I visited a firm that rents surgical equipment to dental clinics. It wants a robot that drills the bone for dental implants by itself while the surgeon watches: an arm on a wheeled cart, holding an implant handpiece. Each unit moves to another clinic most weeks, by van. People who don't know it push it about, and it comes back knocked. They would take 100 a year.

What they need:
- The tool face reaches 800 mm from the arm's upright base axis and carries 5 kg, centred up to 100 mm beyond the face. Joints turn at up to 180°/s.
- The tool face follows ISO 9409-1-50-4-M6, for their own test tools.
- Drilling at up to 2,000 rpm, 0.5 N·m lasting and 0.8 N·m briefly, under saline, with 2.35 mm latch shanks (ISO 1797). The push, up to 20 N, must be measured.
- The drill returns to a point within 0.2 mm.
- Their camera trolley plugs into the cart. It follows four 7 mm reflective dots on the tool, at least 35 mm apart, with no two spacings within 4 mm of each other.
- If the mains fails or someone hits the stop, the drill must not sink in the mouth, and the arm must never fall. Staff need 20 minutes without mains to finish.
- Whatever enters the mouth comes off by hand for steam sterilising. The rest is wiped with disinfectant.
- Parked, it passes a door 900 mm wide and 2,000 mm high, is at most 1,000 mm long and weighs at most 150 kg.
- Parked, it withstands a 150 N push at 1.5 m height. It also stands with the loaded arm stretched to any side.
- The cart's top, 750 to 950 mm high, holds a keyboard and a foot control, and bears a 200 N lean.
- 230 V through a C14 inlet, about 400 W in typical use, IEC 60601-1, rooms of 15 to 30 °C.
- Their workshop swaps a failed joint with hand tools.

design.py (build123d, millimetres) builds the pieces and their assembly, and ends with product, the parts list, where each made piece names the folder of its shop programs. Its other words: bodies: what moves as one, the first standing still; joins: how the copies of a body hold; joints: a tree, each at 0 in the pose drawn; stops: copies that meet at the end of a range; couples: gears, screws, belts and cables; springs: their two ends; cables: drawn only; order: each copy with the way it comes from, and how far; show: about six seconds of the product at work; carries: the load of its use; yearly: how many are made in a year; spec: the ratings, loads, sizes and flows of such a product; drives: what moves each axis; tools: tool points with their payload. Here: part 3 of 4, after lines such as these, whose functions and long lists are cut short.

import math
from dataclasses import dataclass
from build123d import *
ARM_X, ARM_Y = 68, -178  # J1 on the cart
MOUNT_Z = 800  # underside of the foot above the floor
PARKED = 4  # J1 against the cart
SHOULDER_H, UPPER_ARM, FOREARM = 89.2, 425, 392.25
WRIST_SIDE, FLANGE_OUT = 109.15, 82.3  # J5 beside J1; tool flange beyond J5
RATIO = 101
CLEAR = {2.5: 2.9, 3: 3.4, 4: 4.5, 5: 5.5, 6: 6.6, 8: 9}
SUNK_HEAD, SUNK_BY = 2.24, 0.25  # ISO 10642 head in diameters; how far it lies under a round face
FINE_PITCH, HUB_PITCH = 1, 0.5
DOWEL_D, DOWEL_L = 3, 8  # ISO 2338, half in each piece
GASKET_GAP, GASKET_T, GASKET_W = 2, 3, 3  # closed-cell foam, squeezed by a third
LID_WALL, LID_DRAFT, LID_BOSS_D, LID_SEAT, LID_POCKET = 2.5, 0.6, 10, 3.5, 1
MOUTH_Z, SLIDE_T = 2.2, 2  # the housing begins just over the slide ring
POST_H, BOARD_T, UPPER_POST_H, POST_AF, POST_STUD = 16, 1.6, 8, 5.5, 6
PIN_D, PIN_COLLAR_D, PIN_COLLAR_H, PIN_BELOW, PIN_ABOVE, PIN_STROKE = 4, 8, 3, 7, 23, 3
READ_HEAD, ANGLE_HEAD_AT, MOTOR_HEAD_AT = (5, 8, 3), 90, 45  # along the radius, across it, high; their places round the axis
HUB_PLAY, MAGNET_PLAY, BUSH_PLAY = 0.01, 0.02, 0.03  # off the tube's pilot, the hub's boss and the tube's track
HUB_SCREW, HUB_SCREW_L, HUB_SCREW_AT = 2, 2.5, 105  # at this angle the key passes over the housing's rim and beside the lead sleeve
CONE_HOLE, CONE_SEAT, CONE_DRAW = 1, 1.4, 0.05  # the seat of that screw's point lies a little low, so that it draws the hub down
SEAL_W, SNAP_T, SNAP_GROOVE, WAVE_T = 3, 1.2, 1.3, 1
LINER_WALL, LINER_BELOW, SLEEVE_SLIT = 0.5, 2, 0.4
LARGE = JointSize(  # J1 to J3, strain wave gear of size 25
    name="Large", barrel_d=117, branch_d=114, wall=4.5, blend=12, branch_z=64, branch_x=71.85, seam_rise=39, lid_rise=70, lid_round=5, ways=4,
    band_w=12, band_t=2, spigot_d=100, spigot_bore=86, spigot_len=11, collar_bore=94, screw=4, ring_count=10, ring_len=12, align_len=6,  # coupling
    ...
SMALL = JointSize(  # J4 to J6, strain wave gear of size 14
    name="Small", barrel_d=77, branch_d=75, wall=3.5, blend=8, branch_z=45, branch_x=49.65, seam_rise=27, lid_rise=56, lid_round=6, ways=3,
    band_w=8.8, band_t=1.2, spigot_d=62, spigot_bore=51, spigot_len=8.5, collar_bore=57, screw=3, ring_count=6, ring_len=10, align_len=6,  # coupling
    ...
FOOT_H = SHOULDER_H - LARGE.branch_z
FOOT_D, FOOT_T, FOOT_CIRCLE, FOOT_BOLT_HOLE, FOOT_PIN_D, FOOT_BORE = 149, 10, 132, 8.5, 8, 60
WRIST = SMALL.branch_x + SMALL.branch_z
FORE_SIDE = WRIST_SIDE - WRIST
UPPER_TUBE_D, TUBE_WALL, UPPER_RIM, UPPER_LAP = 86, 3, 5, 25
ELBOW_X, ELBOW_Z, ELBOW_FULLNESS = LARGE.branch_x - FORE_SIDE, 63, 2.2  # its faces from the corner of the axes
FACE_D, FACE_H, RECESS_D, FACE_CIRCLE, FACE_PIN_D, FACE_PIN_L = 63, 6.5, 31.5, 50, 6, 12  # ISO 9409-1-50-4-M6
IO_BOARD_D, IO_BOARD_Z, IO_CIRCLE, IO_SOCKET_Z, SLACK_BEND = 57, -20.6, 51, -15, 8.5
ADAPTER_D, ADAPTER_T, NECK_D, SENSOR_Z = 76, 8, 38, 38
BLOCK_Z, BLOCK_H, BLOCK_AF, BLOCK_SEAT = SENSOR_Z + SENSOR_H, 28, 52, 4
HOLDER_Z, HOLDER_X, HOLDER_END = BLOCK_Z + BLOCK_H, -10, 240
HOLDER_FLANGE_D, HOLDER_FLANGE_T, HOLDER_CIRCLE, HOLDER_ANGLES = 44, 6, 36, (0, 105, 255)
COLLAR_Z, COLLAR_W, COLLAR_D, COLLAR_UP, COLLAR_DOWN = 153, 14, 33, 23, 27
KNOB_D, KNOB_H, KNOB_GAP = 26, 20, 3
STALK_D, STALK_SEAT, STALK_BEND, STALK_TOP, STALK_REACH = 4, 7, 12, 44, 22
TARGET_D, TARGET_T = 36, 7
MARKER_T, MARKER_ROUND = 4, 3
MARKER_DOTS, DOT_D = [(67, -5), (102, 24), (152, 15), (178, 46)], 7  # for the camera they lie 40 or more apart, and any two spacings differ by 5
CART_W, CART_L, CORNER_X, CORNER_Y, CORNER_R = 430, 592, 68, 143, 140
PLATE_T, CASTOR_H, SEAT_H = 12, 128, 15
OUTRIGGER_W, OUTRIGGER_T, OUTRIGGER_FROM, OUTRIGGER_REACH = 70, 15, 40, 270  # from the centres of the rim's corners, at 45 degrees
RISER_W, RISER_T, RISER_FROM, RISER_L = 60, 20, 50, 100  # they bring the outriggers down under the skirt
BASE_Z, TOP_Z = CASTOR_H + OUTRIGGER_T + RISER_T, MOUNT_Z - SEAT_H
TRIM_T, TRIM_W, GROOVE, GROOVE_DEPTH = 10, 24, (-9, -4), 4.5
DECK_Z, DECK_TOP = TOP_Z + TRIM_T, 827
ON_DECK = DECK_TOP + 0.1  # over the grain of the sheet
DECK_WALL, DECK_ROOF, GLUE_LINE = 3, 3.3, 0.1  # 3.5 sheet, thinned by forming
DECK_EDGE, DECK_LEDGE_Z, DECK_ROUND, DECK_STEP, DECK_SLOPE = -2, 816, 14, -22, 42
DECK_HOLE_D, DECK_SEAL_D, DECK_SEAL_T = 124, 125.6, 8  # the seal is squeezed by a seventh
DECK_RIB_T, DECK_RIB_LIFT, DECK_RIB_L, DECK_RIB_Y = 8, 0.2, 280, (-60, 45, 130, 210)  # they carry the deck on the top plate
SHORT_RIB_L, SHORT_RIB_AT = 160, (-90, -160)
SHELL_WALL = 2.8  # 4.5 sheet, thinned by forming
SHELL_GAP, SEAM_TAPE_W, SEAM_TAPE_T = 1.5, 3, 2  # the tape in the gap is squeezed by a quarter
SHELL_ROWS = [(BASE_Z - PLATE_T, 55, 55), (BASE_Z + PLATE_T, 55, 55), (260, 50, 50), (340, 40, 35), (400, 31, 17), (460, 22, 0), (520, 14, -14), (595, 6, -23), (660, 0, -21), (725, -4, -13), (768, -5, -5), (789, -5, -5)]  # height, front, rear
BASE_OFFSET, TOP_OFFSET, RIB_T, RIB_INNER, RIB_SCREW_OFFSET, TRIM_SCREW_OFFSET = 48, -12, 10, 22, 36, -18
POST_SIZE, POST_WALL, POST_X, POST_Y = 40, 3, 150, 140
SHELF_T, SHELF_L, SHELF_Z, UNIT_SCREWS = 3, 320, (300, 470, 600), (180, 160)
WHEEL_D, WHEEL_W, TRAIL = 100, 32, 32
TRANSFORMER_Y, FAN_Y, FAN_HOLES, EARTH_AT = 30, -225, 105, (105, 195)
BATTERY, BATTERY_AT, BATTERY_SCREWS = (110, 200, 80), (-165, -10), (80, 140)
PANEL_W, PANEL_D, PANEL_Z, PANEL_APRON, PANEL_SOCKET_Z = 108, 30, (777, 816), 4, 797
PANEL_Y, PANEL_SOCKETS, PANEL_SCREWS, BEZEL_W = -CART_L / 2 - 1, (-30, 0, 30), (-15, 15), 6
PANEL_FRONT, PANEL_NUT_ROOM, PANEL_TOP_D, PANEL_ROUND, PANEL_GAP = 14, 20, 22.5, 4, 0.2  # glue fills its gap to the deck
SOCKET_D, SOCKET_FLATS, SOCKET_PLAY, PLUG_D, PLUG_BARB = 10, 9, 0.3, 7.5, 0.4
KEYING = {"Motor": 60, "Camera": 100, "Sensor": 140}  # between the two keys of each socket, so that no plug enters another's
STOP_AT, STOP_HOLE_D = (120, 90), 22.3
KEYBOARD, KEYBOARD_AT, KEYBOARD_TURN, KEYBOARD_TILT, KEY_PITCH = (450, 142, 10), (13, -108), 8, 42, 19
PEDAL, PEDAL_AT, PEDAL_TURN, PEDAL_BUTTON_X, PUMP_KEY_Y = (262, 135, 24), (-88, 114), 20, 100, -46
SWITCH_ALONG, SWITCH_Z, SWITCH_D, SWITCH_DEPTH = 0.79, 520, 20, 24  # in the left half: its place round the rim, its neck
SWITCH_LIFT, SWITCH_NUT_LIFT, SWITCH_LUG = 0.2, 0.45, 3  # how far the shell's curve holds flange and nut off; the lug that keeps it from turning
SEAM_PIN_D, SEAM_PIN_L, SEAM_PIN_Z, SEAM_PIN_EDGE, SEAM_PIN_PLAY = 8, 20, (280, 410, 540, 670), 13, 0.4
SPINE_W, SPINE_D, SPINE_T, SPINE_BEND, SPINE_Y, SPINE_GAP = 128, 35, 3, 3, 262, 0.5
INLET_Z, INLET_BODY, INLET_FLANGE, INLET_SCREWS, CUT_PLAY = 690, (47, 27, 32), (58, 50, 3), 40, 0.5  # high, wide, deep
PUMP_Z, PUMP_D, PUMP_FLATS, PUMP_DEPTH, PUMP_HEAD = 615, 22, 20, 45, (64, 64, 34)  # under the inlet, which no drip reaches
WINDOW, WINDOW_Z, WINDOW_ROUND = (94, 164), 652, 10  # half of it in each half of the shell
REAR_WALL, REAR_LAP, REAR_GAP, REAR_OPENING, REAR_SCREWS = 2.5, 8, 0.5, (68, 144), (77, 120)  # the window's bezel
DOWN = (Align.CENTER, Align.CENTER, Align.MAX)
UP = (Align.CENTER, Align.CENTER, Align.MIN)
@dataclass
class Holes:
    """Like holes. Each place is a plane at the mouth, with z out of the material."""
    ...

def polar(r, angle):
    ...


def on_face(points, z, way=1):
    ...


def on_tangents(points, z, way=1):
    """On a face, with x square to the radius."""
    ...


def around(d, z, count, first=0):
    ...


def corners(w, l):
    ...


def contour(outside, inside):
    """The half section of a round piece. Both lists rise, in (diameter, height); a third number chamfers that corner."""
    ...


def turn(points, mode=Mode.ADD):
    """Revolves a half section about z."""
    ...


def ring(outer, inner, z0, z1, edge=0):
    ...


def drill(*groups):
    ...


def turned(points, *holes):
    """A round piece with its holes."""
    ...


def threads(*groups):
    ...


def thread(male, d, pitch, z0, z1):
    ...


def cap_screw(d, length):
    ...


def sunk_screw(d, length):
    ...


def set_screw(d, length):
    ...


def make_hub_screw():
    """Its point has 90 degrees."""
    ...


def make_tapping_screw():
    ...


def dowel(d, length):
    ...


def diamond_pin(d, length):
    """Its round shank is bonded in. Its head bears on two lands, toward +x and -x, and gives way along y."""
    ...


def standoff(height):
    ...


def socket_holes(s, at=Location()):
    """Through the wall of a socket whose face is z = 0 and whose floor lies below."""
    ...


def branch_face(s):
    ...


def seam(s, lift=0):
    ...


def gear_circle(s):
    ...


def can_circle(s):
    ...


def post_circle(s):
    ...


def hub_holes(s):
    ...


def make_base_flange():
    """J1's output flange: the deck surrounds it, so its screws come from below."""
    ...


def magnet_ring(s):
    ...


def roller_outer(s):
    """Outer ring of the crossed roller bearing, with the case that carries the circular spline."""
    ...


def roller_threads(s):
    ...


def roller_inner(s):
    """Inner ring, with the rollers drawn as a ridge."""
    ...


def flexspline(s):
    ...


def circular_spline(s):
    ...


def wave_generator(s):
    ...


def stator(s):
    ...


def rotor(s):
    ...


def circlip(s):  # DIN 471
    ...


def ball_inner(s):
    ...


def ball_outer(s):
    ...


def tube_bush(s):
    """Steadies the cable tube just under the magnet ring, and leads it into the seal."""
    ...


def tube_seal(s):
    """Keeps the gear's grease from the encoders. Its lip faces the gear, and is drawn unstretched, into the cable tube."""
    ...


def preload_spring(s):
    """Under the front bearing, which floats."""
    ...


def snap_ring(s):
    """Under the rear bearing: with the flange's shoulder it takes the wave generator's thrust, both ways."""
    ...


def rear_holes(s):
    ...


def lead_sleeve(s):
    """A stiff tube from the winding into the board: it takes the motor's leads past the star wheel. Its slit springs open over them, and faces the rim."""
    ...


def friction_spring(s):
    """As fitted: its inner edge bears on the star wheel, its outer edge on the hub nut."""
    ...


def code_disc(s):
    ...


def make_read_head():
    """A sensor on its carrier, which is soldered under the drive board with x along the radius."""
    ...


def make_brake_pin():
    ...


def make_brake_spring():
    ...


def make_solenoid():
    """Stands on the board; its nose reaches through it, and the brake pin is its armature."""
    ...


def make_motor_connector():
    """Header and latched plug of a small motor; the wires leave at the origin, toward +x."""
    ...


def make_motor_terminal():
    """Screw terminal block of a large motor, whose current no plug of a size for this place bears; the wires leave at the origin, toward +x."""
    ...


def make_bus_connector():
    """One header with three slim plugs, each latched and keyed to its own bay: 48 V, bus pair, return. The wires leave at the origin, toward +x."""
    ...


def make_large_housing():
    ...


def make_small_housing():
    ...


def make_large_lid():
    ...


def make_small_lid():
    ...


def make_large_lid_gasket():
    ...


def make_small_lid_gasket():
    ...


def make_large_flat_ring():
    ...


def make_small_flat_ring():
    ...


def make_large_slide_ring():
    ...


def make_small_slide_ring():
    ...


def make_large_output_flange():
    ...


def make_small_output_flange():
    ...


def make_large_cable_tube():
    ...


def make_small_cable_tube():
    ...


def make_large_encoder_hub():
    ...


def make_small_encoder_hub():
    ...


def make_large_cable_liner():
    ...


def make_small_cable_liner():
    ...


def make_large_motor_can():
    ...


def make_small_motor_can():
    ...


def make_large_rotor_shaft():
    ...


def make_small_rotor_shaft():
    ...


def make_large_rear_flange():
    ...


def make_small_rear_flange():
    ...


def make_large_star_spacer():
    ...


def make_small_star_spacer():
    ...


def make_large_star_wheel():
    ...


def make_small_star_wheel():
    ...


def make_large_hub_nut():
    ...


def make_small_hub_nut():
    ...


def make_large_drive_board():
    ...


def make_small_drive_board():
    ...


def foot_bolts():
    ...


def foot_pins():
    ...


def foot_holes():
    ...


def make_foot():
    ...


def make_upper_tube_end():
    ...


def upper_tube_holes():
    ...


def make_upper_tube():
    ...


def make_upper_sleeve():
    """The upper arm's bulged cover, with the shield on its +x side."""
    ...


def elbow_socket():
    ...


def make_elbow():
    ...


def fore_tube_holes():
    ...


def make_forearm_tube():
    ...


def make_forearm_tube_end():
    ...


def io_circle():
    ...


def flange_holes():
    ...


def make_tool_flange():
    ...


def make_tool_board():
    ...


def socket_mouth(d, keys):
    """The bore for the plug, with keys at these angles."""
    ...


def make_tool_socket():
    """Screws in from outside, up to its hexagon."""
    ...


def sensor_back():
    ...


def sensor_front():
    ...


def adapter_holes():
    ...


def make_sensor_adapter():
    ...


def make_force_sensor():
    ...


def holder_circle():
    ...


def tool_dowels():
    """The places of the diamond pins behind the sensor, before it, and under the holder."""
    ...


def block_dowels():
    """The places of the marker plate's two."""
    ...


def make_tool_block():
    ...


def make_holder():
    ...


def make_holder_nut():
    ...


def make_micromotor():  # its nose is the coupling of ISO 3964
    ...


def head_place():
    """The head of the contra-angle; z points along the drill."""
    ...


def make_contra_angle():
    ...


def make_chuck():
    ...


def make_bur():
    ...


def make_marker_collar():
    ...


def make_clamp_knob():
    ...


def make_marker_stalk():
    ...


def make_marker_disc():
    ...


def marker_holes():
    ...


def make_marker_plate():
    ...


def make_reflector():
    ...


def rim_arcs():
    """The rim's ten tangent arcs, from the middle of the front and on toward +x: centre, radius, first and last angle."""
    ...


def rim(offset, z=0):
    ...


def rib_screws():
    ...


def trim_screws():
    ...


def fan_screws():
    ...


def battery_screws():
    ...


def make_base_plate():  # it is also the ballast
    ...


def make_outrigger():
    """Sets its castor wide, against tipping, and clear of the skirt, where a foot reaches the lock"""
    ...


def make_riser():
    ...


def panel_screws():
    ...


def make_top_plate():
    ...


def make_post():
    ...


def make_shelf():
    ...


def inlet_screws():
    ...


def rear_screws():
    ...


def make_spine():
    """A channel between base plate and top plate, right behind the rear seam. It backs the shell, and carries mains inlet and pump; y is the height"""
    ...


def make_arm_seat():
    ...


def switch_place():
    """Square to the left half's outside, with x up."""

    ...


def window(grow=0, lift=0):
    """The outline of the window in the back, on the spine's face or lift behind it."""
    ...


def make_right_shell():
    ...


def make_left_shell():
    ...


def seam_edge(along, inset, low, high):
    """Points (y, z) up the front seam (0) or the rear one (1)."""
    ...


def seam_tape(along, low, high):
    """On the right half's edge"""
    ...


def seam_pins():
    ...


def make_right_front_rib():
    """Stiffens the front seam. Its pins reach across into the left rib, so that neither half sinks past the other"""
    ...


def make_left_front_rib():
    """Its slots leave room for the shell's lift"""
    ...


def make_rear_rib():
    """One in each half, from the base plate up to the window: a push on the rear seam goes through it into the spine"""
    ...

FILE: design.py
def within_back(lift):
    """The back of the shell is round in plan: all that lies inside it, or up to lift outside."""
    (_, y), r, *_ = rim_arcs()[4]
    with BuildPart(mode=Mode.PRIVATE) as body:
        with BuildSketch(Plane.YZ):
            with BuildLine():
                edge = Spline([(2 * y - across, z) for across, z in seam_edge(1, -lift, WINDOW_Z - 0.6 * WINDOW[1], WINDOW_Z + 0.6 * WINDOW[1])])
                Polyline(edge @ 1, (y, (edge @ 1).Y), (y, (edge @ 0).Y), edge @ 0)
            make_face()
        revolve(axis=Axis((0, y, 0), (0, 0, 1)))
    return body.part


def make_rear_bezel():
    """Screwed to the spine, it lines the window and laps over both halves of the shell"""
    with BuildPart() as piece:
        extrude(window(REAR_LAP), amount=SPINE_D)
        add(within_back(REAR_GAP), mode=Mode.SUBTRACT)
        extrude(window(-REAR_GAP), amount=SPINE_D)
        add(within_back(REAR_GAP + REAR_WALL), mode=Mode.INTERSECT)
        extrude(window(-REAR_GAP - REAR_WALL, REAR_WALL), amount=SPINE_D, mode=Mode.SUBTRACT)
        with BuildSketch(Plane.XZ.offset(-SPINE_Y)):
            with Locations((0, WINDOW_Z)):
                RectangleRounded(*REAR_OPENING, 3)
            with Locations(*rear_screws()):
                Circle(CLEAR[3] / 2)
        extrude(amount=-REAR_WALL, mode=Mode.SUBTRACT)
    return piece.part


def make_shell_rib():
    with BuildPart() as piece:
        with BuildSketch():
            add(rim(SHELL_ROWS[0][1] - SHELL_WALL - 0.1))
            add(rim(RIB_INNER), mode=Mode.SUBTRACT)
            split(bisect_by=Plane.YZ.offset(2))
            with Locations(*rib_screws()):
                Circle(3.6, mode=Mode.SUBTRACT)
        extrude(amount=RIB_T)
    return piece.part


def trim_holes():
    return Holes("screws from the top plate", on_face(trim_screws(), 0, -1), 2.8, 7.8, blind=True)


def trim_outline():
    with BuildSketch(mode=Mode.PRIVATE) as outline:
        add(rim(0))
        add(rim(-TRIM_W), mode=Mode.SUBTRACT)
        with Locations((0, -CART_L / 2)):
            Rectangle(PANEL_W + 2 * BEZEL_W + 0.6, 4 * TRIM_W, mode=Mode.SUBTRACT)
    return outline.sketch


def shell_groove(z0, depth):
    extrude(rim(GROOVE[1], z0) - rim(GROOVE[0], z0), amount=depth, dir=(0, 0, 1), mode=Mode.SUBTRACT)


def make_trim_ring():
    with BuildPart() as piece:
        extrude(trim_outline(), amount=TRIM_T, dir=(0, 0, 1))
        shell_groove(0, GROOVE_DEPTH)  # holds the shell's upper edge
        drill(trim_holes())
    return piece.part

def deck_body(inset, roof, below):
    """The deck's outside, or its inside; a rounded edge, a ledge and a raised table."""
    draft, ledge = 4, DECK_LEDGE_Z - inset
    slope = math.radians(DECK_SLOPE)
    with BuildPart(mode=Mode.PRIVATE) as body:
        extrude(rim(DECK_EDGE - inset + below * math.tan(math.radians(draft)), DECK_Z - below), amount=ledge - DECK_Z + below, taper=draft)
        fillet(body.edges().group_by(Axis.Z)[-1], DECK_ROUND - inset)
        extrude(rim(DECK_STEP - inset * math.tan(math.pi / 4 - slope / 2), ledge), amount=DECK_TOP - roof - ledge, taper=DECK_SLOPE)
        fillet(body.edges().group_by(Axis.Z)[-1], 8 - inset)
    return body.part


def deck_openings():
    with BuildSketch(Plane.XY.offset(DECK_Z), mode=Mode.PRIVATE) as openings:
        with Locations((ARM_X, ARM_Y)):
            Circle(DECK_HOLE_D / 2)
        with Locations(STOP_AT):
            Circle(STOP_HOLE_D / 2)
        with Locations((0, PANEL_Y)):
            RectangleRounded(PANEL_W + 2 * PANEL_GAP, 2 * (PANEL_TOP_D + PANEL_GAP), PANEL_ROUND + PANEL_GAP)
    return openings.sketch


def make_deck():
    with BuildPart() as piece:
        add(deck_body(0, 0, -GLUE_LINE))
        add(deck_body(DECK_WALL, DECK_ROOF, 1), mode=Mode.SUBTRACT)
        extrude(deck_openings(), amount=DECK_TOP - DECK_Z + 1, mode=Mode.SUBTRACT)
    return piece.part


def make_deck_seal():
    """Closes the gap between foot and deck, flush with the deck. Its rim is drawn unsqueezed"""
    return turned(ring(DECK_SEAL_D, LARGE.branch_d + GLUE_LINE, 0, DECK_SEAL_T))


def deck_rib(length):
    with BuildPart() as piece:
        with BuildSketch():
            RectangleRounded(length, DECK_TOP - DECK_ROOF - TOP_Z - DECK_RIB_LIFT, 2, align=(Align.CENTER, Align.MAX))
        extrude(amount=DECK_RIB_T)
    return piece.part


def make_deck_rib():
    return deck_rib(DECK_RIB_L)


def make_short_deck_rib():
    return deck_rib(SHORT_RIB_L)


def panel_socket_places():
    return [Plane((x, PANEL_Y, PANEL_SOCKET_Z), x_dir=(0, 0, 1), z_dir=(0, -1, 0)) for x in PANEL_SOCKETS]


def make_socket_panel():
    (low, high), back, top_back = PANEL_Z, PANEL_Y + PANEL_D + 1, PANEL_Y + PANEL_TOP_D
    with BuildPart() as piece:
        with BuildSketch(Plane.YZ):
            Polygon((PANEL_Y, low), (PANEL_Y + PANEL_APRON, low), (PANEL_Y + PANEL_APRON, TOP_Z), (back, TOP_Z), (back, high - 6), (top_back, high - 6), (top_back, high), (PANEL_Y + 13, high - 1), (PANEL_Y, high - 11), align=None)
        extrude(amount=PANEL_W / 2, both=True)
        fillet(piece.edges().filter_by(Axis.Y).group_by(Axis.Z)[0], 5)
        with BuildSketch(Plane.XY.offset(high - 6)):  # its top follows the corners of the deck's opening
            with Locations((0, PANEL_Y)):
                Rectangle(2 * PANEL_W, 4 * PANEL_D)
                RectangleRounded(PANEL_W, 2 * PANEL_TOP_D, PANEL_ROUND, mode=Mode.SUBTRACT)
        extrude(amount=10, mode=Mode.SUBTRACT)
        shell_groove(TOP_Z, GROOVE_DEPTH)
        with BuildSketch(*panel_socket_places()):  # holes with two flats, which keep the sockets from turning
            Circle((SOCKET_D + SOCKET_PLAY) / 2)
            Rectangle(SOCKET_FLATS + SOCKET_PLAY, 2 * SOCKET_D, mode=Mode.INTERSECT)
        extrude(amount=-PANEL_FRONT, mode=Mode.SUBTRACT)
        with BuildSketch(*(p.offset(-PANEL_FRONT) for p in panel_socket_places())):
            Circle(PANEL_NUT_ROOM / 2)
        extrude(amount=-PANEL_D, mode=Mode.SUBTRACT)
        drill(Holes("screws from the top plate", on_face(panel_screws(), TOP_Z, -1), 2.8, 8.5, blind=True))
    return piece.part


def make_panel_bezel():
    """Carries the line of the trim ring round under the socket panel."""
    low = PANEL_Z[0]
    with BuildPart() as piece:
        with BuildSketch(Plane.XZ.offset(-PANEL_Y)):
            for grow, mode in ((BEZEL_W, Mode.ADD), (0.1, Mode.SUBTRACT)):
                with Locations((0, low - grow)):
                    RectangleRounded(PANEL_W + 2 * grow, 60, 5 + grow, align=(Align.CENTER, Align.MIN), mode=mode)
        extrude(amount=-12)
        split(bisect_by=Plane.XY.offset(DECK_Z - 0.2), keep=Keep.BOTTOM)
        extrude(rim(GROOVE[1], low - 10), amount=TOP_Z + GROOVE_DEPTH - low + 10, mode=Mode.SUBTRACT)
    return piece.part


# ================================================================ cart: bought units
def make_castor_stem():
    return turned(contour([(40, -8, 1), (40, 0), (12, 0), (12, OUTRIGGER_T, 1)], [(0, -8), (0, OUTRIGGER_T)]))


def make_castor_fork():
    axle = WHEEL_D / 2 - CASTOR_H
    with BuildPart() as piece:
        with BuildSketch(Plane.XZ):
            Polygon((-22, -22), (TRAIL - 12, axle - 9), (TRAIL + 12, axle - 9), (TRAIL + 24, -22), align=None)
        extrude(amount=WHEEL_W / 2 + 5, both=True)
        with Locations((0, 0, -26)):
            Box(200, WHEEL_W + 1, 100, align=DOWN, mode=Mode.SUBTRACT)
        turn(ring(42, 0, -22, -8.05))
        with Locations((TRAIL + 20, 0, -22)):  # lock pedal
            Box(42, 28, 3, align=(Align.MIN, Align.CENTER, Align.MAX))
        with BuildSketch(Plane.XZ):
            with Locations((TRAIL, axle)):
                Circle(4)
        extrude(amount=WHEEL_W / 2 + 7, both=True)
    return piece.part


def make_castor_wheel():
    with BuildPart() as piece:
        Cylinder(WHEEL_D / 2, WHEEL_W)
        fillet(piece.edges().filter_by(GeomType.CIRCLE), 7)
        Hole(4.05)
    return piece.part


UNITS = {"Arm controller": (250, 260, 135), "Computer": (220, 200, 70), "Drill console": (220, 200, 100)}
UNIT_JACKS, JACK_Z, JACK_L = (-75, -45, -15, 15, 45, 75), 35, 14


def unit_threads():
    return Holes("shelf screws", on_face(corners(*UNIT_SCREWS), 0, -1), 4, 9, "tap", blind=True)


def unit(name):
    """A cased unit with a row of plugs in front and behind"""
    w, l, h = UNITS[name]
    with BuildPart() as piece:
        Box(w, l, h, align=UP)
        fillet(piece.edges().filter_by(Axis.Y), 4)
        with Locations(*((x, 0, JACK_Z) for x in UNIT_JACKS)):
            Box(16, l + 2 * JACK_L, 12)
        with Locations((0, 0, h)):
            with GridLocations(14, 0, 9, 1):
                Box(5, l - 80, 3, mode=Mode.SUBTRACT)
        drill(unit_threads())
    return piece.part


def transformer_thread():
    return Holes("bolt", on_face([(0, 0)], 0, -1), 8, 16, "tap", blind=True)


def make_transformer():
    with BuildPart() as piece:
        Cylinder(90, 90, align=UP)
        fillet(piece.edges().filter_by(GeomType.CIRCLE), 12)
        with Locations((0, 90, 45)):
            Box(110, 40, 30)
        drill(transformer_thread())
    return piece.part


def make_fan():
    with BuildPart() as piece:
        with BuildSketch():
            RectangleRounded(120, 120, 6)
            Circle(54, mode=Mode.SUBTRACT)
            Circle(22)
            with PolarLocations(38, 7):
                Rectangle(42, 9, rotation=25)
            with Locations(*corners(FAN_HOLES, FAN_HOLES)):
                Circle(CLEAR[4] / 2, mode=Mode.SUBTRACT)
        extrude(amount=25)
        for d in (58, 74, 90):  # finger guard
            turn(ring(d + 3, d, 0, 2))
    return piece.part


def battery_threads():
    return Holes("base plate screws", on_face(corners(*BATTERY_SCREWS), 0, -1), 4, 10, "tap", blind=True)


def make_buffer_battery():
    """Its lead is plugged in on top"""
    with BuildPart() as piece:
        Box(*BATTERY, align=UP)
        fillet(piece.edges().filter_by(Axis.Z), 6)
        with Locations((-BATTERY[0] / 4, BATTERY[1] / 4, BATTERY[2])):
            Box(16, 12, JACK_L, align=UP)
        drill(battery_threads())
    return piece.part


def make_mains_inlet():
    """Inlet C14 to IEC 60320, fuse drawer and rocker switch in one case; a boot covers its terminals. x is up"""
    (high, wide, deep), (flange_h, flange_w, flange_t) = INLET_BODY, INLET_FLANGE
    with BuildPart() as piece:
        with BuildSketch():
            RectangleRounded(high, wide, 2)
        extrude(amount=-deep)
        with BuildSketch():
            RectangleRounded(flange_h, flange_w, 6)
            with GridLocations(0, INLET_SCREWS, 1, 2):
                Circle(CLEAR[3] / 2, mode=Mode.SUBTRACT)
        extrude(amount=flange_t)
        with BuildSketch(Plane((-13, 0, flange_t))) as mouth:
            Rectangle(16.5, 24.5)
            chamfer(mouth.vertices().group_by(Axis.X)[-1], 4.5)
            with Locations((-2, -7), (2, 0), (-2, 7)):  # live, earth and neutral pins
                Rectangle(4, 2, mode=Mode.SUBTRACT)
        extrude(amount=-17, mode=Mode.SUBTRACT)
        with Locations((2, 0, flange_t)):  # fuse drawer
            Box(9, 24, 1, align=UP)
        with Locations((15.5, 0, flange_t)):  # rocker
            Box(11, 19, 4, align=UP)
    return piece.part


def make_irrigation_pump():
    """The sterile hose is laid into the slot of its head, over the rollers"""
    (w, l, h), collar = PUMP_HEAD, 4
    with BuildPart() as piece:
        turn(contour([(PUMP_D, -PUMP_DEPTH, 1), (PUMP_D, 0), (34, 0), (34, collar)], [(0, -PUMP_DEPTH), (0, collar)]))
        with PolarLocations(PUMP_FLATS / 2, 2, 90):
            Box(2, PUMP_D, PUMP_DEPTH, align=(Align.MIN, Align.CENTER, Align.MAX), mode=Mode.SUBTRACT)
        with BuildSketch(Plane.XY.offset(collar)):
            RectangleRounded(w, l, 12)
        extrude(amount=h)
        fillet(piece.edges().group_by(Axis.Z)[-1], 4)
        with Locations((w / 6, 0, collar + h)):
            Box(6, l, h / 2, align=DOWN, mode=Mode.SUBTRACT)
    return piece.part


def make_earth_lug():
    with BuildPart() as piece:
        turn(ring(10, 5.3, 0, 1))
        with Locations((-4, 0, 0)):
            Box(12, 4, 1, align=(Align.MAX, Align.CENTER, Align.MIN))
        with Locations((-8, 0, 0)):
            Box(8, 4, 4, align=(Align.MAX, Align.CENTER, Align.MIN))
    return piece.part


def make_main_switch():
    """The on and off button; it carries 24 V only."""
    seat = SWITCH_LIFT
    with BuildPart() as piece:
        turn(contour([(SWITCH_D, -SWITCH_DEPTH, 1), (SWITCH_D, seat), (26, seat), (26, seat + 4, 1), (19, seat + 4), (19, seat + 11, 2)], [(0, -SWITCH_DEPTH), (0, seat + 11)]))
        with Locations((SWITCH_D / 2 + 0.5, 0, seat)):
            Cylinder(SWITCH_LUG / 2, SHELL_WALL, align=DOWN)
    return piece.part


def make_stop_button():
    outside = [(18, -36), (18, -16), (22, -16), (22, 0), (30, 0), (30, 12, 2), (20, 12), (20, 20), (40, 20, 1), (40, 32, 5)]
    return turned(contour(outside, [(0, -36), (0, 32)]))


def panel_nut(d, across, height):
    with BuildPart() as piece:
        with BuildSketch():
            RegularPolygon(across / 2, 6, major_radius=False)
            Circle(d / 2, mode=Mode.SUBTRACT)
        extrude(amount=-height)
    return piece.part


def panel_socket(name):
    with BuildPart() as piece:
        turn(contour([(SOCKET_D, -18, 0.5), (SOCKET_D, 0), (14, 0), (14, 2.5, 0.5), (SOCKET_D, 2.5), (SOCKET_D, 6, 0.5)], [(0, -18), (0, 6)]))
        with PolarLocations(SOCKET_FLATS / 2, 2):
            Box(2, SOCKET_D, 18, align=(Align.MIN, Align.CENTER, Align.MAX), mode=Mode.SUBTRACT)
        socket_mouth(SOCKET_D, [0, KEYING[name]])
        turn(ring(PLUG_D + 2 * PLUG_BARB + 0.1, PLUG_D, 1.4, 3.1), Mode.SUBTRACT)  # the latch's groove
    return piece.part


def lead_plug(name):
    with BuildPart() as piece:
        turn(contour([(PLUG_D, 1), (PLUG_D, 1.5), (PLUG_D + 2 * PLUG_BARB, 2.6), (PLUG_D + 2 * PLUG_BARB, 3), (PLUG_D, 3), (PLUG_D, 6), (12, 6), (12, 18), (10, 19), (10, 32), (7, 42)], [(0, 1), (0, 42)]))
        with Locations(*(Rot(0, 0, a) * Pos(3.8, 0, 1) for a in (0, KEYING[name]))):  # keyways
            Box(2, 1.4, 10, mode=Mode.SUBTRACT)
    return piece.part


def make_keyboard():
    """Stands on its lower edge and its fold-out legs."""
    w, depth, t = KEYBOARD
    slant = Plane(Rot(KEYBOARD_TILT, 0, 0))
    columns = [*range(15), 15.4, 16.4, 17.4, 18.8, 19.8, 20.8, 21.8]
    keys = [((c - 10.9) * KEY_PITCH, 34 + r * KEY_PITCH) for r in range(6) for c in columns if not (r == 0 and 4 <= c <= 9)]
    with BuildPart() as piece:
        with BuildSketch(slant):
            RectangleRounded(w, depth, 6, align=(Align.CENTER, Align.MIN))
        extrude(amount=t)
        with BuildSketch(slant.offset(t)):
            with Locations(*keys):
                Rectangle(KEY_PITCH - 4, KEY_PITCH - 4)
            with Locations((-4.4 * KEY_PITCH, 34)):
                Rectangle(6 * KEY_PITCH - 4, KEY_PITCH - 4)
        extrude(amount=4)
        y, z = polar(0.7 * depth, KEYBOARD_TILT)
        with BuildSketch(Plane.YZ.offset(-140), Plane.YZ.offset(120)):
            Polygon((y + 18, 0), (y + 24, 0), (y + 3, z + 5), (y - 3, z - 1), align=None)
        extrude(amount=20)
    return piece.part


def make_foot_control():
    w, l, h = PEDAL
    with BuildPart() as piece:
        with BuildSketch():
            RectangleRounded(w, l, 45)
        extrude(amount=h)
        fillet(piece.edges().group_by(Axis.Z)[-1], 6)
    return piece.part


def pedal_key(w, l, r):
    with BuildPart() as piece:
        with BuildSketch():
            RectangleRounded(w, l, r)
        extrude(amount=17)
        fillet(piece.edges().group_by(Axis.Z)[-1], 7)
    return piece.part


def make_pump_key():
    return turned(contour([(20, 0), (20, 10, 3)], [(0, 0), (0, 10)]))


# ================================================================ places
ARM = Pos(ARM_X, ARM_Y, MOUNT_Z) * Rot(0, 0, PARKED)
FOOT = Pos(ARM_X, ARM_Y, MOUNT_Z)
ELBOW_H = SHOULDER_H + UPPER_ARM
WRIST_H = ELBOW_H + FOREARM
PLUS_X, MINUS_X, FRONT, BACK, PLUS_Z, MINUS_Z = (1, 0, 0), (-1, 0, 0), (0, -1, 0), (0, 1, 0), (0, 0, 1), (0, 0, -1)


def on_arm(x, z, branch, lid):
    return ARM * Location(Plane((x, 0, z), x_dir=branch, z_dir=lid))


SIZE = [LARGE] * 3 + [SMALL] * 3
HOUSING = [
    on_arm(0, FOOT_H, MINUS_X, PLUS_Z),
    on_arm(-LARGE.branch_x, SHOULDER_H, PLUS_Z, MINUS_X),
    on_arm(-LARGE.branch_x, ELBOW_H, MINUS_Z, MINUS_X),
    on_arm(-FORE_SIDE - SMALL.branch_z, WRIST_H, MINUS_Z, PLUS_X),
    on_arm(-WRIST_SIDE, WRIST_H + SMALL.branch_z, PLUS_X, MINUS_Z),
    on_arm(-WRIST_SIDE - SMALL.branch_z, WRIST_H + WRIST, MINUS_Z, PLUS_X),
]
BRANCH = [at * branch_face(s) for at, s in zip(HOUSING, SIZE)]
ELBOW = ARM * Pos(-FORE_SIDE, 0, ELBOW_H)
FLANGE = on_arm(-WRIST_SIDE - SMALL.branch_z, WRIST_H + WRIST, PLUS_Z, PLUS_X)
OUTPUT = [FOOT * Pos(0, 0, FOOT_H), BRANCH[0], ELBOW * elbow_socket(), BRANCH[4], BRANCH[5], FLANGE]
SOCKETS = [*BRANCH[:3], OUTPUT[2], *BRANCH[3:], FLANGE]  # four large, four small
UPPER_TUBE, FORE_TUBE = BRANCH[1] * Pos(0, 0, UPPER_RIM), ELBOW * Pos(0, 0, ELBOW_Z)
TOOL = on_arm(-WRIST_SIDE - FLANGE_OUT, WRIST_H + WRIST, PLUS_Z, MINUS_X)
HOLDER, BLOCK = TOOL * Pos(HOLDER_X, 0, 0), TOOL * Pos(0, 0, BLOCK_Z)
HEAD, COLLAR = HOLDER * head_place(), HOLDER * Pos(0, 0, COLLAR_Z + COLLAR_W / 2)
MARKER = TOOL * Location(Plane((0, -BLOCK_AF / 2, 0), x_dir=PLUS_Z, z_dir=(0, -1, 0)))
BASE, TOP = Pos(0, 0, BASE_Z), Pos(0, 0, TOP_Z - PLATE_T)
OUTRIGGERS = [Pos(x, y, CASTOR_H) * Rot(0, 0, 45 + 90 * k) for k, (x, y) in enumerate(corners(2 * CORNER_X, 2 * CORNER_Y))]
CASTORS = [Pos((at * Pos(OUTRIGGER_REACH, 0, 0)).position) * Rot(0, 0, 90) for at in OUTRIGGERS]
WHEEL = Pos(TRAIL, 0, WHEEL_D / 2 - CASTOR_H) * Rot(90, 0, 0)
SHELVES = [Pos(0, 0, z) for z in SHELF_Z]
RIBS = [Pos(0, 0, BASE_Z - RIB_T) * Rot(0, 0, a) for a in (0, 180)]
UNDER_DECK = Pos(0, DECK_RIB_T / 2, DECK_TOP - DECK_ROOF) * Rot(90, 0, 0)
KEYBOARD_PLACE = Pos(*KEYBOARD_AT, ON_DECK) * Rot(0, 0, KEYBOARD_TURN)
PEDAL_PLACE = Pos(*PEDAL_AT, ON_DECK) * Rot(0, 0, PEDAL_TURN)
SWITCH = switch_place().location
SPINE = Location(Plane((0, SPINE_Y, 0), x_dir=PLUS_X, z_dir=FRONT))
INLET, PUMP = (Location(Plane((0, SPINE_Y, z), x_dir=PLUS_Z, z_dir=BACK)) for z in (INLET_Z, PUMP_Z))
SEAM_RIBS = [Plane.YZ.offset(x).location for x in (SHELL_GAP / 2, -SHELL_GAP / 2 - RIB_T)]  # right, left


def spots(planes, sunk=0):
    return [p.offset(-sunk).location for p in planes]


def gear_screws(s):
    return spots(on_face(gear_circle(s), s.web_t, -1))


def hub_screws(s):
    return spots(hub_holes(s).places, hub_holes(s).head[1])


def bearing_places(s):
    return [Pos(0, 0, s.front_z), Pos(0, 0, s.rear_z)]


def plug_places(s):
    """On the board: the side of the cable tube, then the side of the branch."""
    return [Pos(s.in_plug_x, 0, s.board_top), Pos(s.out_plug_x, 0, s.board_top)]


def motor_plug_place(s):
    return Pos(0, s.motor_plug_y, s.board_top) * Rot(0, 0, -90)


def hub_screw_place(s):
    """With its point home in the cable tube."""
    point = (s.tube_pilot - HUB_PLAY - CONE_SEAT) / 2 + CONE_DRAW + 0.1
    return spots(around(2 * (point + HUB_SCREW_L), s.hub_screw_z, 1, HUB_SCREW_AT))


def head_at(s, r, angle):
    return Rot(0, 0, angle) * Pos(r, 0, s.board_z)


IO_PLUG = Pos(SMALL.in_plug_x, 0, IO_BOARD_Z + BOARD_T)


def alignment_place(s):
    return spots(around(s.spigot_d - 3 + 2 * s.align_len, -s.band_w / 2, 1))


def copies(shape, frames, places=(Location(),)):
    return [frame * place * shape for frame in frames for place in places]


def in_joints(shape, places, frames=HOUSING):
    """Copies of a piece that both sizes of joint share; places gives them for a size."""
    return [frame * place * shape for frame, s in zip(frames, SIZE) for place in places(s)]


if __name__ == "__main__":
    L, S = LARGE, SMALL
    assembly = Compound(children=[
        *copies(make_large_housing(), HOUSING[:3]),  # Large housing
        *copies(make_large_lid(), HOUSING[:3]),  # Large lid
        *copies(make_large_lid_gasket(), HOUSING[:3], [seam(L, GASKET_GAP - GASKET_T).location]),  # Large lid gasket
        *copies(roller_outer(L), HOUSING[:3]),  # Large bearing outer ring
        *copies(circular_spline(L), HOUSING[:3]),  # Large circular spline
        *copies(wave_generator(L), HOUSING[:3]),  # Large wave generator
        *copies(circlip(L), HOUSING[:3]),  # Large circlip
        *copies(flexspline(L), OUTPUT[:3]),  # Large flexspline
        *copies(roller_inner(L), OUTPUT[:3]),  # Large bearing inner ring
        *copies(cap_screw(L.screw, L.gear_len), HOUSING[:3], gear_screws(L)),  # Large gear screw
        *copies(make_large_output_flange(), OUTPUT[1:3]),  # Large output flange
        *copies(cap_screw(L.hub_screw, L.hub_len), OUTPUT[:3], hub_screws(L)),  # Large flange screw
        *copies(make_large_cable_tube(), OUTPUT[:3]),  # Large cable tube
        *copies(make_large_cable_liner(), OUTPUT[:3]),  # Large cable liner
        *copies(make_large_encoder_hub(), OUTPUT[:3]),  # Large encoder hub
        *copies(magnet_ring(L), OUTPUT[:3]),  # Large magnet ring
        *copies(make_large_slide_ring(), OUTPUT[:3]),  # Large slide ring
        *copies(make_large_motor_can(), HOUSING[:3]),  # Large motor can
        *copies(cap_screw(L.can_screw, L.can_len), HOUSING[:3], spots(on_face(can_circle(L), L.can_z + L.foot_t))),  # Large can screw
        *copies(stator(L), HOUSING[:3]),  # Large stator
        *copies(rotor(L), HOUSING[:3]),  # Large rotor
        *copies(make_large_rotor_shaft(), HOUSING[:3]),  # Large rotor shaft
        *copies(tube_bush(L), HOUSING[:3]),  # Large tube bush
        *copies(tube_seal(L), HOUSING[:3]),  # Large tube seal
        *copies(ball_inner(L), HOUSING[:3], bearing_places(L)),  # Large ball bearing inner
        *copies(ball_outer(L), HOUSING[:3], bearing_places(L)),  # Large ball bearing outer
        *copies(preload_spring(L), HOUSING[:3]),  # Large preload spring
        *copies(snap_ring(L), HOUSING[:3]),  # Large snap ring
        *copies(make_large_rear_flange(), HOUSING[:3]),  # Large rear flange
        *copies(lead_sleeve(L), HOUSING[:3], [Pos(0, -L.lead_r, L.plate_z)]),  # Large lead sleeve
        *copies(cap_screw(L.can_screw, L.rear_len), HOUSING[:3], spots(rear_holes(L)[0].places)),  # Large rear screw
        *copies(make_large_star_spacer(), HOUSING[:3]),  # Large star spacer
        *copies(make_large_star_wheel(), HOUSING[:3], [Pos(0, 0, L.star_z)]),  # Large star wheel
        *copies(friction_spring(L), HOUSING[:3]),  # Large friction spring
        *copies(make_large_hub_nut(), HOUSING[:3]),  # Large hub nut
        *copies(code_disc(L), HOUSING[:3]),  # Large code disc
        *copies(make_large_drive_board(), HOUSING[:3], [Pos(0, 0, L.board_z)]),  # Large drive board
        *copies(sunk_screw(L.screw, L.ring_len), SOCKETS[:4], spots(socket_holes(L)[0].places, SUNK_BY)),  # Large coupling screw
        *copies(set_screw(3, L.align_len), SOCKETS[:4], alignment_place(L)),  # Large alignment screw
        *copies(make_large_flat_ring(), SOCKETS[:4]),  # Large flat ring
        *copies(make_small_housing(), HOUSING[3:]),  # Small housing
        *copies(make_small_lid(), HOUSING[3:]),  # Small lid
        *copies(make_small_lid_gasket(), HOUSING[3:], [seam(S, GASKET_GAP - GASKET_T).location]),  # Small lid gasket
        *copies(roller_outer(S), HOUSING[3:]),  # Small bearing outer ring
        *copies(circular_spline(S), HOUSING[3:]),  # Small circular spline
        *copies(wave_generator(S), HOUSING[3:]),  # Small wave generator
        *copies(circlip(S), HOUSING[3:]),  # Small circlip
        *copies(flexspline(S), OUTPUT[3:]),  # Small flexspline
        *copies(roller_inner(S), OUTPUT[3:]),  # Small bearing inner ring
        *copies(cap_screw(S.screw, S.gear_len), HOUSING[3:], gear_screws(S)),  # Small gear screw
        *copies(make_small_output_flange(), OUTPUT[3:]),  # Small output flange
        *copies(cap_screw(S.hub_screw, S.hub_len), OUTPUT[3:], hub_screws(S)),  # Small flange screw
        *copies(make_small_cable_tube(), OUTPUT[3:]),  # Small cable tube
        *copies(make_small_cable_liner(), OUTPUT[3:]),  # Small cable liner
        *copies(make_small_encoder_hub(), OUTPUT[3:]),  # Small encoder hub
        *copies(magnet_ring(S), OUTPUT[3:]),  # Small magnet ring
        *copies(make_small_slide_ring(), OUTPUT[3:]),  # Small slide ring
        *copies(make_small_motor_can(), HOUSING[3:]),  # Small motor can
        *copies(cap_screw(S.can_screw, S.can_len), HOUSING[3:], spots(on_face(can_circle(S), S.can_z + S.foot_t))),  # Small can screw
        *copies(stator(S), HOUSING[3:]),  # Small stator
        *copies(rotor(S), HOUSING[3:]),  # Small rotor
        *copies(make_small_rotor_shaft(), HOUSING[3:]),  # Small rotor shaft
        *copies(tube_bush(S), HOUSING[3:]),  # Small tube bush
        *copies(tube_seal(S), HOUSING[3:]),  # Small tube seal
        *copies(ball_inner(S), HOUSING[3:], bearing_places(S)),  # Small ball bearing inner
        *copies(ball_outer(S), HOUSING[3:], bearing_places(S)),  # Small ball bearing outer
        *copies(preload_spring(S), HOUSING[3:]),  # Small preload spring
        *copies(snap_ring(S), HOUSING[3:]),  # Small snap ring
        *copies(make_small_rear_flange(), HOUSING[3:]),  # Small rear flange
        *copies(lead_sleeve(S), HOUSING[3:], [Pos(0, -S.lead_r, S.plate_z)]),  # Small lead sleeve
        *copies(cap_screw(S.can_screw, S.rear_len), HOUSING[3:], spots(rear_holes(S)[0].places)),  # Small rear screw
        *copies(make_small_star_spacer(), HOUSING[3:]),  # Small star spacer
        *copies(make_small_star_wheel(), HOUSING[3:], [Pos(0, 0, S.star_z)]),  # Small star wheel
        *copies(friction_spring(S), HOUSING[3:]),  # Small friction spring
        *copies(make_small_hub_nut(), HOUSING[3:]),  # Small hub nut
        *copies(code_disc(S), HOUSING[3:]),  # Small code disc
        *copies(make_small_drive_board(), HOUSING[3:], [Pos(0, 0, S.board_z)]),  # Small drive board
        *copies(sunk_screw(S.screw, S.ring_len), SOCKETS[4:], spots(socket_holes(S)[0].places, SUNK_BY)),  # Small coupling screw
        *copies(set_screw(3, S.align_len), SOCKETS[4:], alignment_place(S)),  # Small alignment screw
        *copies(make_small_flat_ring(), SOCKETS[4:]),  # Small flat ring
        *in_joints(make_hub_screw(), hub_screw_place, OUTPUT),  # Encoder hub screw
        *in_joints(make_brake_pin(), lambda s: [Pos(0, s.pin_r, s.plate_z)]),  # Brake pin
        *in_joints(make_brake_spring(), lambda s: [Pos(0, s.pin_r, s.plate_z + PIN_COLLAR_H)]),  # Brake spring
        *in_joints(make_solenoid(), lambda s: [Pos(0, s.pin_r, s.board_top)]),  # Brake solenoid
        *in_joints(make_read_head(), lambda s: [head_at(s, s.magnet_r, ANGLE_HEAD_AT)]),  # Angle read head
        *in_joints(make_read_head(), lambda s: [head_at(s, s.track_r, MOTOR_HEAD_AT)]),  # Motor read head
        *in_joints(make_bus_connector(), plug_places),  # Bus connector
        FLANGE * IO_PLUG * make_bus_connector(),  # Bus connector-13
        *copies(make_motor_terminal(), HOUSING[:3], [motor_plug_place(L)]),  # Motor terminal block
        *copies(make_motor_connector(), HOUSING[3:], [motor_plug_place(S)]),  # Motor connector
        *in_joints(standoff(POST_H), lambda s: spots(on_face(post_circle(s), s.plate_z))),  # Board standoff
        *in_joints(standoff(UPPER_POST_H), lambda s: spots(on_face(post_circle(s), s.board_top))),  # Lid standoff
        *in_joints(cap_screw(3, 8), lambda s: spots(on_face(post_circle(s), s.post_top + LID_SEAT))),  # Lid screw
        FOOT * make_foot(),  # Foot-1
        OUTPUT[0] * make_base_flange(),  # Base flange-1
        *copies(cap_screw(4, 16), [FOOT], spots(foot_holes()[2].places, foot_holes()[2].head[1])),  # Base screw
        *copies(set_screw(3, L.align_len), [OUTPUT[0]], alignment_place(L)),  # Base alignment screw
        *copies(cap_screw(8, 20), [FOOT], spots(on_face(foot_bolts(), FOOT_T))),  # Foot bolt
        *copies(dowel(FOOT_PIN_D, 24), [FOOT], spots(on_face(foot_pins(), -SEAT_H))),  # Foot pin
        *copies(make_upper_tube_end(), BRANCH[1:3]),  # Upper tube end
        UPPER_TUBE * make_upper_tube(),  # Upper tube-1
        *copies(sunk_screw(4, 8), [UPPER_TUBE], spots(upper_tube_holes().places, SUNK_BY)),  # Upper tube screw
        BRANCH[1] * Pos(0, 0, SLIDE_T) * make_upper_sleeve(),  # Upper sleeve-1
        BRANCH[1] * make_large_slide_ring(),  # Large slide ring-4
        ELBOW * make_elbow(),  # Elbow-1
        FORE_TUBE * make_forearm_tube(),  # Forearm tube-1
        BRANCH[3] * make_forearm_tube_end(),  # Forearm tube end-1
        *copies(sunk_screw(3, 8), [FORE_TUBE], spots(fore_tube_holes().places, SUNK_BY)),  # Forearm tube screw
        FLANGE * make_tool_flange(),  # Tool flange-1

        FLANGE * Pos(0, 0, IO_BOARD_Z) * make_tool_board(),  # Tool board-1
        *copies(cap_screw(2.5, 6), [FLANGE], spots(on_face(io_circle(), IO_BOARD_Z + BOARD_T))),  # Tool board screw
        *copies(make_tool_socket(), [FLANGE], spots(flange_holes()[3].places, 1)),  # Tool socket
        *copies(diamond_pin(FACE_PIN_D, FACE_PIN_L), [TOOL], spots(on_tangents([(FACE_CIRCLE / 2, 0)], 0, -1), FACE_PIN_L / 2)),  # Tool pin
        TOOL * make_sensor_adapter(),  # Sensor adapter-1
        *copies(cap_screw(6, 12), [TOOL], spots(adapter_holes()[0].places, 4)),  # Adapter screw
        TOOL * Pos(0, 0, SENSOR_Z) * make_force_sensor(),  # Force sensor-1
        *copies(cap_screw(4, 16), [TOOL], spots(on_face(sensor_back(), BLOCK_Z - 7))),  # Sensor screw
        *copies(diamond_pin(DOWEL_D, DOWEL_L), [TOOL], spots(tool_dowels(), DOWEL_L / 2)),  # Tool dowel
        BLOCK * make_tool_block(),  # Tool block-1
        *copies(dowel(DOWEL_D, DOWEL_L), [BLOCK], spots(block_dowels(), DOWEL_L / 2)),  # Block dowel
        *copies(cap_screw(4, 10), [BLOCK], spots(on_face(sensor_front(), BLOCK_SEAT))),  # Block screw
        HOLDER * make_holder(),  # Holder-1
        *copies(cap_screw(3, 12), [HOLDER], spots(on_face(holder_circle(), HOLDER_Z + HOLDER_FLANGE_T))),  # Holder screw
        HOLDER * make_holder_nut(),  # Holder nut-1
        HOLDER * make_micromotor(),  # Micromotor-1
        HOLDER * make_contra_angle(),  # Contra-angle-1
        HEAD * make_chuck(),  # Drill chuck-1
        HEAD * make_bur(),  # Implant drill-1
        HOLDER * Pos(0, 0, COLLAR_Z) * make_marker_collar(),  # Marker collar-1
        COLLAR * Pos(-COLLAR_DOWN - KNOB_GAP, 0, 0) * Rot(0, 90, 0) * make_clamp_knob(),  # Clamp knob-1
        COLLAR * Pos(COLLAR_UP - STALK_SEAT, 0, 0) * make_marker_stalk(),  # Marker stalk-1
        COLLAR * Pos(STALK_TOP, 0, STALK_SEAT - STALK_REACH - TARGET_D / 2) * Rot(0, -90, 0) * make_marker_disc(),  # Marker disc-1
        MARKER * make_marker_plate(),  # Marker plate-1
        *copies(sunk_screw(3, 8), [MARKER], spots(marker_holes()[0].places)),  # Marker screw
        *copies(make_reflector(), [MARKER], spots(on_face(MARKER_DOTS, MARKER_T))),  # Reflector
        BASE * make_base_plate(),  # Base plate-1
        *copies(make_riser(), OUTRIGGERS, [Pos(RISER_FROM, 0, OUTRIGGER_T + RISER_T / 2) * Rot(0, 90, 0)]),  # Riser
        *copies(make_outrigger(), OUTRIGGERS),  # Outrigger
        *copies(make_post(), [BASE], spots(on_face(corners(2 * POST_X, 2 * POST_Y), PLATE_T))),  # Post
        *copies(make_shelf(), SHELVES),  # Shelf
        SPINE * make_spine(),  # Spine-1
        TOP * make_top_plate(),  # Top plate-1
        Pos(ARM_X, ARM_Y, TOP_Z) * make_arm_seat(),  # Arm seat-1
        *copies(make_castor_stem(), CASTORS),  # Castor stem
        *copies(make_castor_fork(), CASTORS),  # Castor fork
        *copies(make_castor_wheel(), CASTORS, [WHEEL]),  # Castor wheel
        Location() * make_right_shell(),  # Right shell-1
        Location() * make_left_shell(),  # Left shell-1
        Location() * seam_tape(0, SHELL_ROWS[0][0], TOP_Z),  # Front seam tape-1
        Location() * seam_tape(1, SHELL_ROWS[0][0], WINDOW_Z - WINDOW[1] / 2),  # Rear seam tape-1
        Location() * seam_tape(1, WINDOW_Z + WINDOW[1] / 2, TOP_Z),  # Upper seam tape-1
        SEAM_RIBS[0] * make_right_front_rib(),  # Right front rib-1
        SEAM_RIBS[1] * make_left_front_rib(),  # Left front rib-1
        *copies(dowel(SEAM_PIN_D, SEAM_PIN_L), SEAM_RIBS[:1], spots(on_face(seam_pins(), RIB_T - SEAM_PIN_L))),  # Seam pin
        *copies(make_rear_rib(), SEAM_RIBS),  # Rear rib
        Location() * make_rear_bezel(),  # Rear bezel-1
        *copies(cap_screw(3, 8), [SPINE], spots(on_face(rear_screws(), -REAR_WALL, -1))),  # Rear bezel screw
        *copies(make_shell_rib(), RIBS),  # Shell rib
        *copies(turned(ring(15, 5.3, 0, 1.2)), RIBS, spots(on_face(rib_screws(), 0, -1))),  # Rib washer
        *copies(cap_screw(5, 20), RIBS, spots(on_face(rib_screws(), -1.2, -1))),  # Rib screw
        Pos(0, 0, TOP_Z) * make_trim_ring(),  # Trim ring-1
        Location() * make_deck(),  # Deck-1
        Pos(ARM_X, ARM_Y, DECK_TOP - GLUE_LINE - DECK_SEAL_T) * make_deck_seal(),  # Deck seal-1
        *copies(make_deck_rib(), [Pos(0, y, 0) for y in DECK_RIB_Y], [UNDER_DECK]),  # Deck rib
        Pos(*SHORT_RIB_AT, 0) * Rot(0, 0, 90) * UNDER_DECK * make_short_deck_rib(),  # Short deck rib-1
        Location() * make_socket_panel(),  # Socket panel-1
        Location() * make_panel_bezel(),  # Panel bezel-1
        *copies(make_tapping_screw(), [TOP], spots(on_face(trim_screws() + panel_screws(), 0, -1))),  # Deck screw
        spots(panel_socket_places())[0] * panel_socket("Motor"),  # Motor socket-1
        spots(panel_socket_places())[1] * panel_socket("Camera"),  # Camera socket-1
        spots(panel_socket_places())[2] * panel_socket("Sensor"),  # Sensor socket-1
        *copies(panel_nut(SOCKET_D, 13, 3), spots(panel_socket_places(), PANEL_FRONT)),  # Panel socket nut
        spots(panel_socket_places())[0] * lead_plug("Motor"),  # Motor plug-1
        spots(panel_socket_places())[2] * lead_plug("Sensor"),  # Sensor plug-1
        SHELVES[0] * Pos(0, 0, SHELF_T) * unit("Arm controller"),  # Arm controller-1
        SHELVES[1] * Pos(0, 0, SHELF_T) * unit("Computer"),  # Computer-1
        SHELVES[2] * Pos(0, 0, SHELF_T) * unit("Drill console"),  # Drill console-1
        *copies(cap_screw(4, 10), SHELVES, spots(unit_threads().places)),  # Unit screw
        BASE * Pos(0, TRANSFORMER_Y, PLATE_T) * make_transformer(),  # Transformer-1
        *copies(cap_screw(8, 25), [BASE], spots(on_face([(0, TRANSFORMER_Y)], 0, -1))),  # Transformer bolt
        BASE * Pos(0, FAN_Y, PLATE_T) * make_fan(),  # Fan-1
        *copies(cap_screw(4, 35), [BASE], spots(on_face(fan_screws(), PLATE_T + 25))),  # Fan screw
        BASE * Pos(*EARTH_AT, PLATE_T) * make_earth_lug(),  # Earth lug-1
        BASE * Pos(*EARTH_AT, PLATE_T + 1) * turned(ring(10, 5.3, 0, 0.6)),  # Earth washer-1
        BASE * Pos(*EARTH_AT, PLATE_T + 1.6) * cap_screw(5, 10),  # Earth screw-1
        BASE * Pos(*BATTERY_AT, PLATE_T) * make_buffer_battery(),  # Buffer battery-1
        *copies(cap_screw(4, 20), [BASE], spots(on_face(battery_screws(), 0, -1))),  # Battery screw
        INLET * make_mains_inlet(),  # Mains inlet-1
        *copies(cap_screw(3, 8), [SPINE], spots(on_face(inlet_screws(), -INLET_FLANGE[2], -1))),  # Inlet screw
        SWITCH * make_main_switch(),  # Main switch-1
        SWITCH * Pos(0, 0, -SHELL_WALL - SWITCH_NUT_LIFT) * panel_nut(SWITCH_D, 24, 5),  # Main switch nut-1
        PUMP * make_irrigation_pump(),  # Irrigation pump-1
        PUMP * Pos(0, 0, -SPINE_T) * panel_nut(PUMP_D, 27, 6),  # Pump nut-1
        Pos(*STOP_AT, ON_DECK) * make_stop_button(),  # Stop button-1
        Pos(*STOP_AT, DECK_TOP - DECK_ROOF) * panel_nut(22, 27, 6),  # Stop button nut-1
        KEYBOARD_PLACE * make_keyboard(),  # Keyboard-1
        PEDAL_PLACE * make_foot_control(),  # Foot control-1
        PEDAL_PLACE * Pos(0, 8, PEDAL[2]) * pedal_key(120, 90, 18),  # Speed pedal-1
        PEDAL_PLACE * Pos(-PEDAL_BUTTON_X, 0, PEDAL[2]) * pedal_key(48, 66, 22),  # Programme key-1
        PEDAL_PLACE * Pos(PEDAL_BUTTON_X, 0, PEDAL[2]) * pedal_key(48, 66, 22),  # Reverse key-1
        PEDAL_PLACE * Pos(PEDAL_BUTTON_X, PUMP_KEY_Y, PEDAL[2]) * make_pump_key(),  # Pump key-1
    ])


# ================================================================ product
CHAMPAGNE, GREY, SILVER, ALUMINIUM, BLACK = "#8f8a7a paint", "#7d7b72 paint", "#c4c4c0 paint", "aluminium", "black plastic"
AXES = ["base", "shoulder", "elbow", "wrist 1", "wrist 2", "wrist 3"]
CASE_LINK = ["shoulder link", "upper arm", "upper arm", "forearm", "wrist link 1", "wrist link 2"]  # what carries each joint's housing
OUTPUT_LINK = ["cart", "shoulder link", "forearm", "wrist link 1", "wrist link 2", "tool"]
GEAR_GRAMS = {"Large": (620, 400, 200, 70, 160), "Small": (150, 85, 60, 15, 40)}
GEAR_PARTS = ["bearing outer ring", "bearing inner ring", "circular spline", "flexspline", "wave generator"]
MOTORS = {"Large": ("frameless motor 76 x 28, 48 V, 1.55 Nm rated, 3.3 Nm peak", 420, 122), "Small": ("frameless motor 50 x 15, 48 V, 0.25 Nm rated, 0.7 Nm peak", 75, 22)}
# Rated: the motor through the gear, at 0.75 in the large joints and 0.6 in the small, within the gear's mean torque of 140 and 14 Nm. Peak: the drive's current limit.
TORQUE = {"Large": (117, 150), "Small": (14, 28)}


def made(name, material, finish, **more):
    return {name: {"folder": name.lower().replace(" ", "_"), "material": material, "finish": finish, **more}}


def bought(name, what, finish=None, grams=None, **more):
    return {name: {"bought": what, **({"finish": finish} if finish else {}), **({"grams": grams} if grams else {}), **more}}


def joint_pieces(s):
    n, big, (motor, stator_grams, rotor_grams) = s.name, s is LARGE, MOTORS[s.name]
    # the gear's teeth and the oval of its wave generator are not drawn, and its lip seal closes the joint behind the slide ring
    gear = f"strain wave reducer size {25 if big else 14}, {RATIO}:1, hollow, with crossed roller bearing"
    ball = "BEARING 6805" if big else "BEARING 6803"
    return [
        made(f"{n} housing", "aluminium A356", GREY if not big else CHAMPAGNE),
        made(f"{n} lid", "PC-ABS", SILVER),
        made(f"{n} lid gasket", "foam", "black rubber"),  # closed-cell EPDM foam
        made(f"{n} flat ring", "rubber EPDM", "#6b6a62 rubber"),
        made(f"{n} slide ring", "acetal (POM)", "white plastic"),
        made(f"{n} output flange", "aluminium 6061-T6", ALUMINIUM),
        made(f"{n} cable tube", "stainless steel 304", "stainless steel"),
        made(f"{n} encoder hub", "free-cutting steel 11SMnPb30", "blackened steel"),
        made(f"{n} cable liner", "PA6", "white plastic"),
        made(f"{n} motor can", "aluminium 6061-T6", ALUMINIUM),
        made(f"{n} rear flange", "aluminium 6061-T6", ALUMINIUM),
        made(f"{n} rotor shaft", "alloy steel 42CrMo4", "steel", threads=[thread(True, s.nose_d, HUB_PITCH, s.shaft_top, s.thread_z)]),
        made(f"{n} star spacer", "free-cutting steel 11SMnPb30", "blackened steel"),
        made(f"{n} star wheel", "spring steel", "blackened steel"),
        made(f"{n} hub nut", "aluminium 6061-T6", ALUMINIUM, threads=[thread(False, s.nose_d, HUB_PITCH, s.nut_z, s.shaft_top)]),
        made(f"{n} drive board", "FR4", "green plastic"),
        *(bought(f"{n} {part}", gear, "steel", grams, material="steel", **({"threads": threads(roller_threads(s))} if "inner" in part else {})) for part, grams in zip(GEAR_PARTS, GEAR_GRAMS[n])),
        bought(f"{n} circlip", f"circlip DIN 471 {s.nose_d} x {s.clip_t}", "blackened steel", 1, material="spring steel", flexible=True),
        bought(f"{n} stator", motor, "copper", stator_grams),
        bought(f"{n} rotor", motor, "blackened steel", rotor_grams),
        bought(f"{n} lead sleeve", f"slit polyamide tube {s.sleeve_d} x {LINER_WALL}, cut to length", "white plastic", 0.2, material="PA6"),
        bought(f"{n} ball bearing inner", ball),
        bought(f"{n} ball bearing outer", ball),
        bought(f"{n} tube bush", f"oil-impregnated sintered bronze bush {s.tube_d} x {s.bush_d} x {s.bush_l}", "bronze", 9 if big else 3.6, material="sintered bronze"),
        bought(f"{n} tube seal", f"radial lip seal {s.tube_d} x {s.seal_d} x {SEAL_W} without spring, NBR, to 10 m/s", "black rubber", 1.3 if big else 0.6, material="rubber NBR"),
        bought(f"{n} snap ring", f"snap ring SB {s.ball_d} for a bore, {SNAP_T} thick", "blackened steel", 2 if big else 1.3, material="spring steel", flexible=True),
        bought(f"{n} preload spring", f"wave spring washer for a bore of {s.ball_d}, 2 free, 1 fitted", "steel", 1, material="spring steel"),
        bought(f"{n} friction spring", "disc spring {} x {} x {}, {} nested, {} free, {} fitted, {} N".format(*s.friction, s.nested, s.friction_free, s.friction_h, s.friction_n), "blackened steel", 16 if big else 1.4, material="spring steel"),
        bought(f"{n} code disc", f"reflective encoder disc {s.disc_d} x {s.disc_bore}, {1250 if big else 900} lines and index", "chrome", 2),
        bought(f"{n} magnet ring", f"absolute encoder magnet ring {s.magnet_d} x {s.magnet_bore}, two tracks", BLACK, 4 if big else 2.5),
        bought(f"{n} gear screw", f"ISO4762 M{s.screw}x{s.gear_len}"),
        bought(f"{n} flange screw", f"ISO4762 M{s.hub_screw}x{s.hub_len}"),
        bought(f"{n} can screw", f"ISO4762 M{s.can_screw}x{s.can_len}"),
        bought(f"{n} rear screw", f"ISO4762 M{s.can_screw}x{s.rear_len}"),
        bought(f"{n} coupling screw", f"ISO10642 M{s.screw}x{s.ring_len}"),
        bought(f"{n} alignment screw", f"ISO4026 M3x{s.align_len}"),
    ]


def standoff_piece(name, height):
    return bought(name, f"hexagon standoff M3 x {height}, male and female", "steel", 2, material="steel", threads=[thread(True, 3, 0.5, 0, -POST_STUD), thread(False, 3, 0.5, height, height - POST_STUD)])


def nut_piece(name, d, height, grams, pitch=FINE_PITCH, finish=BLACK):
    return bought(name, f"panel nut M{d} x {pitch}", finish, grams, threads=[thread(False, d, pitch, 0, -height)])


HANDPIECE = "implant motor 24 V 80 W with 20:1 contra-angle handpiece, with locating lug and spray pipe"
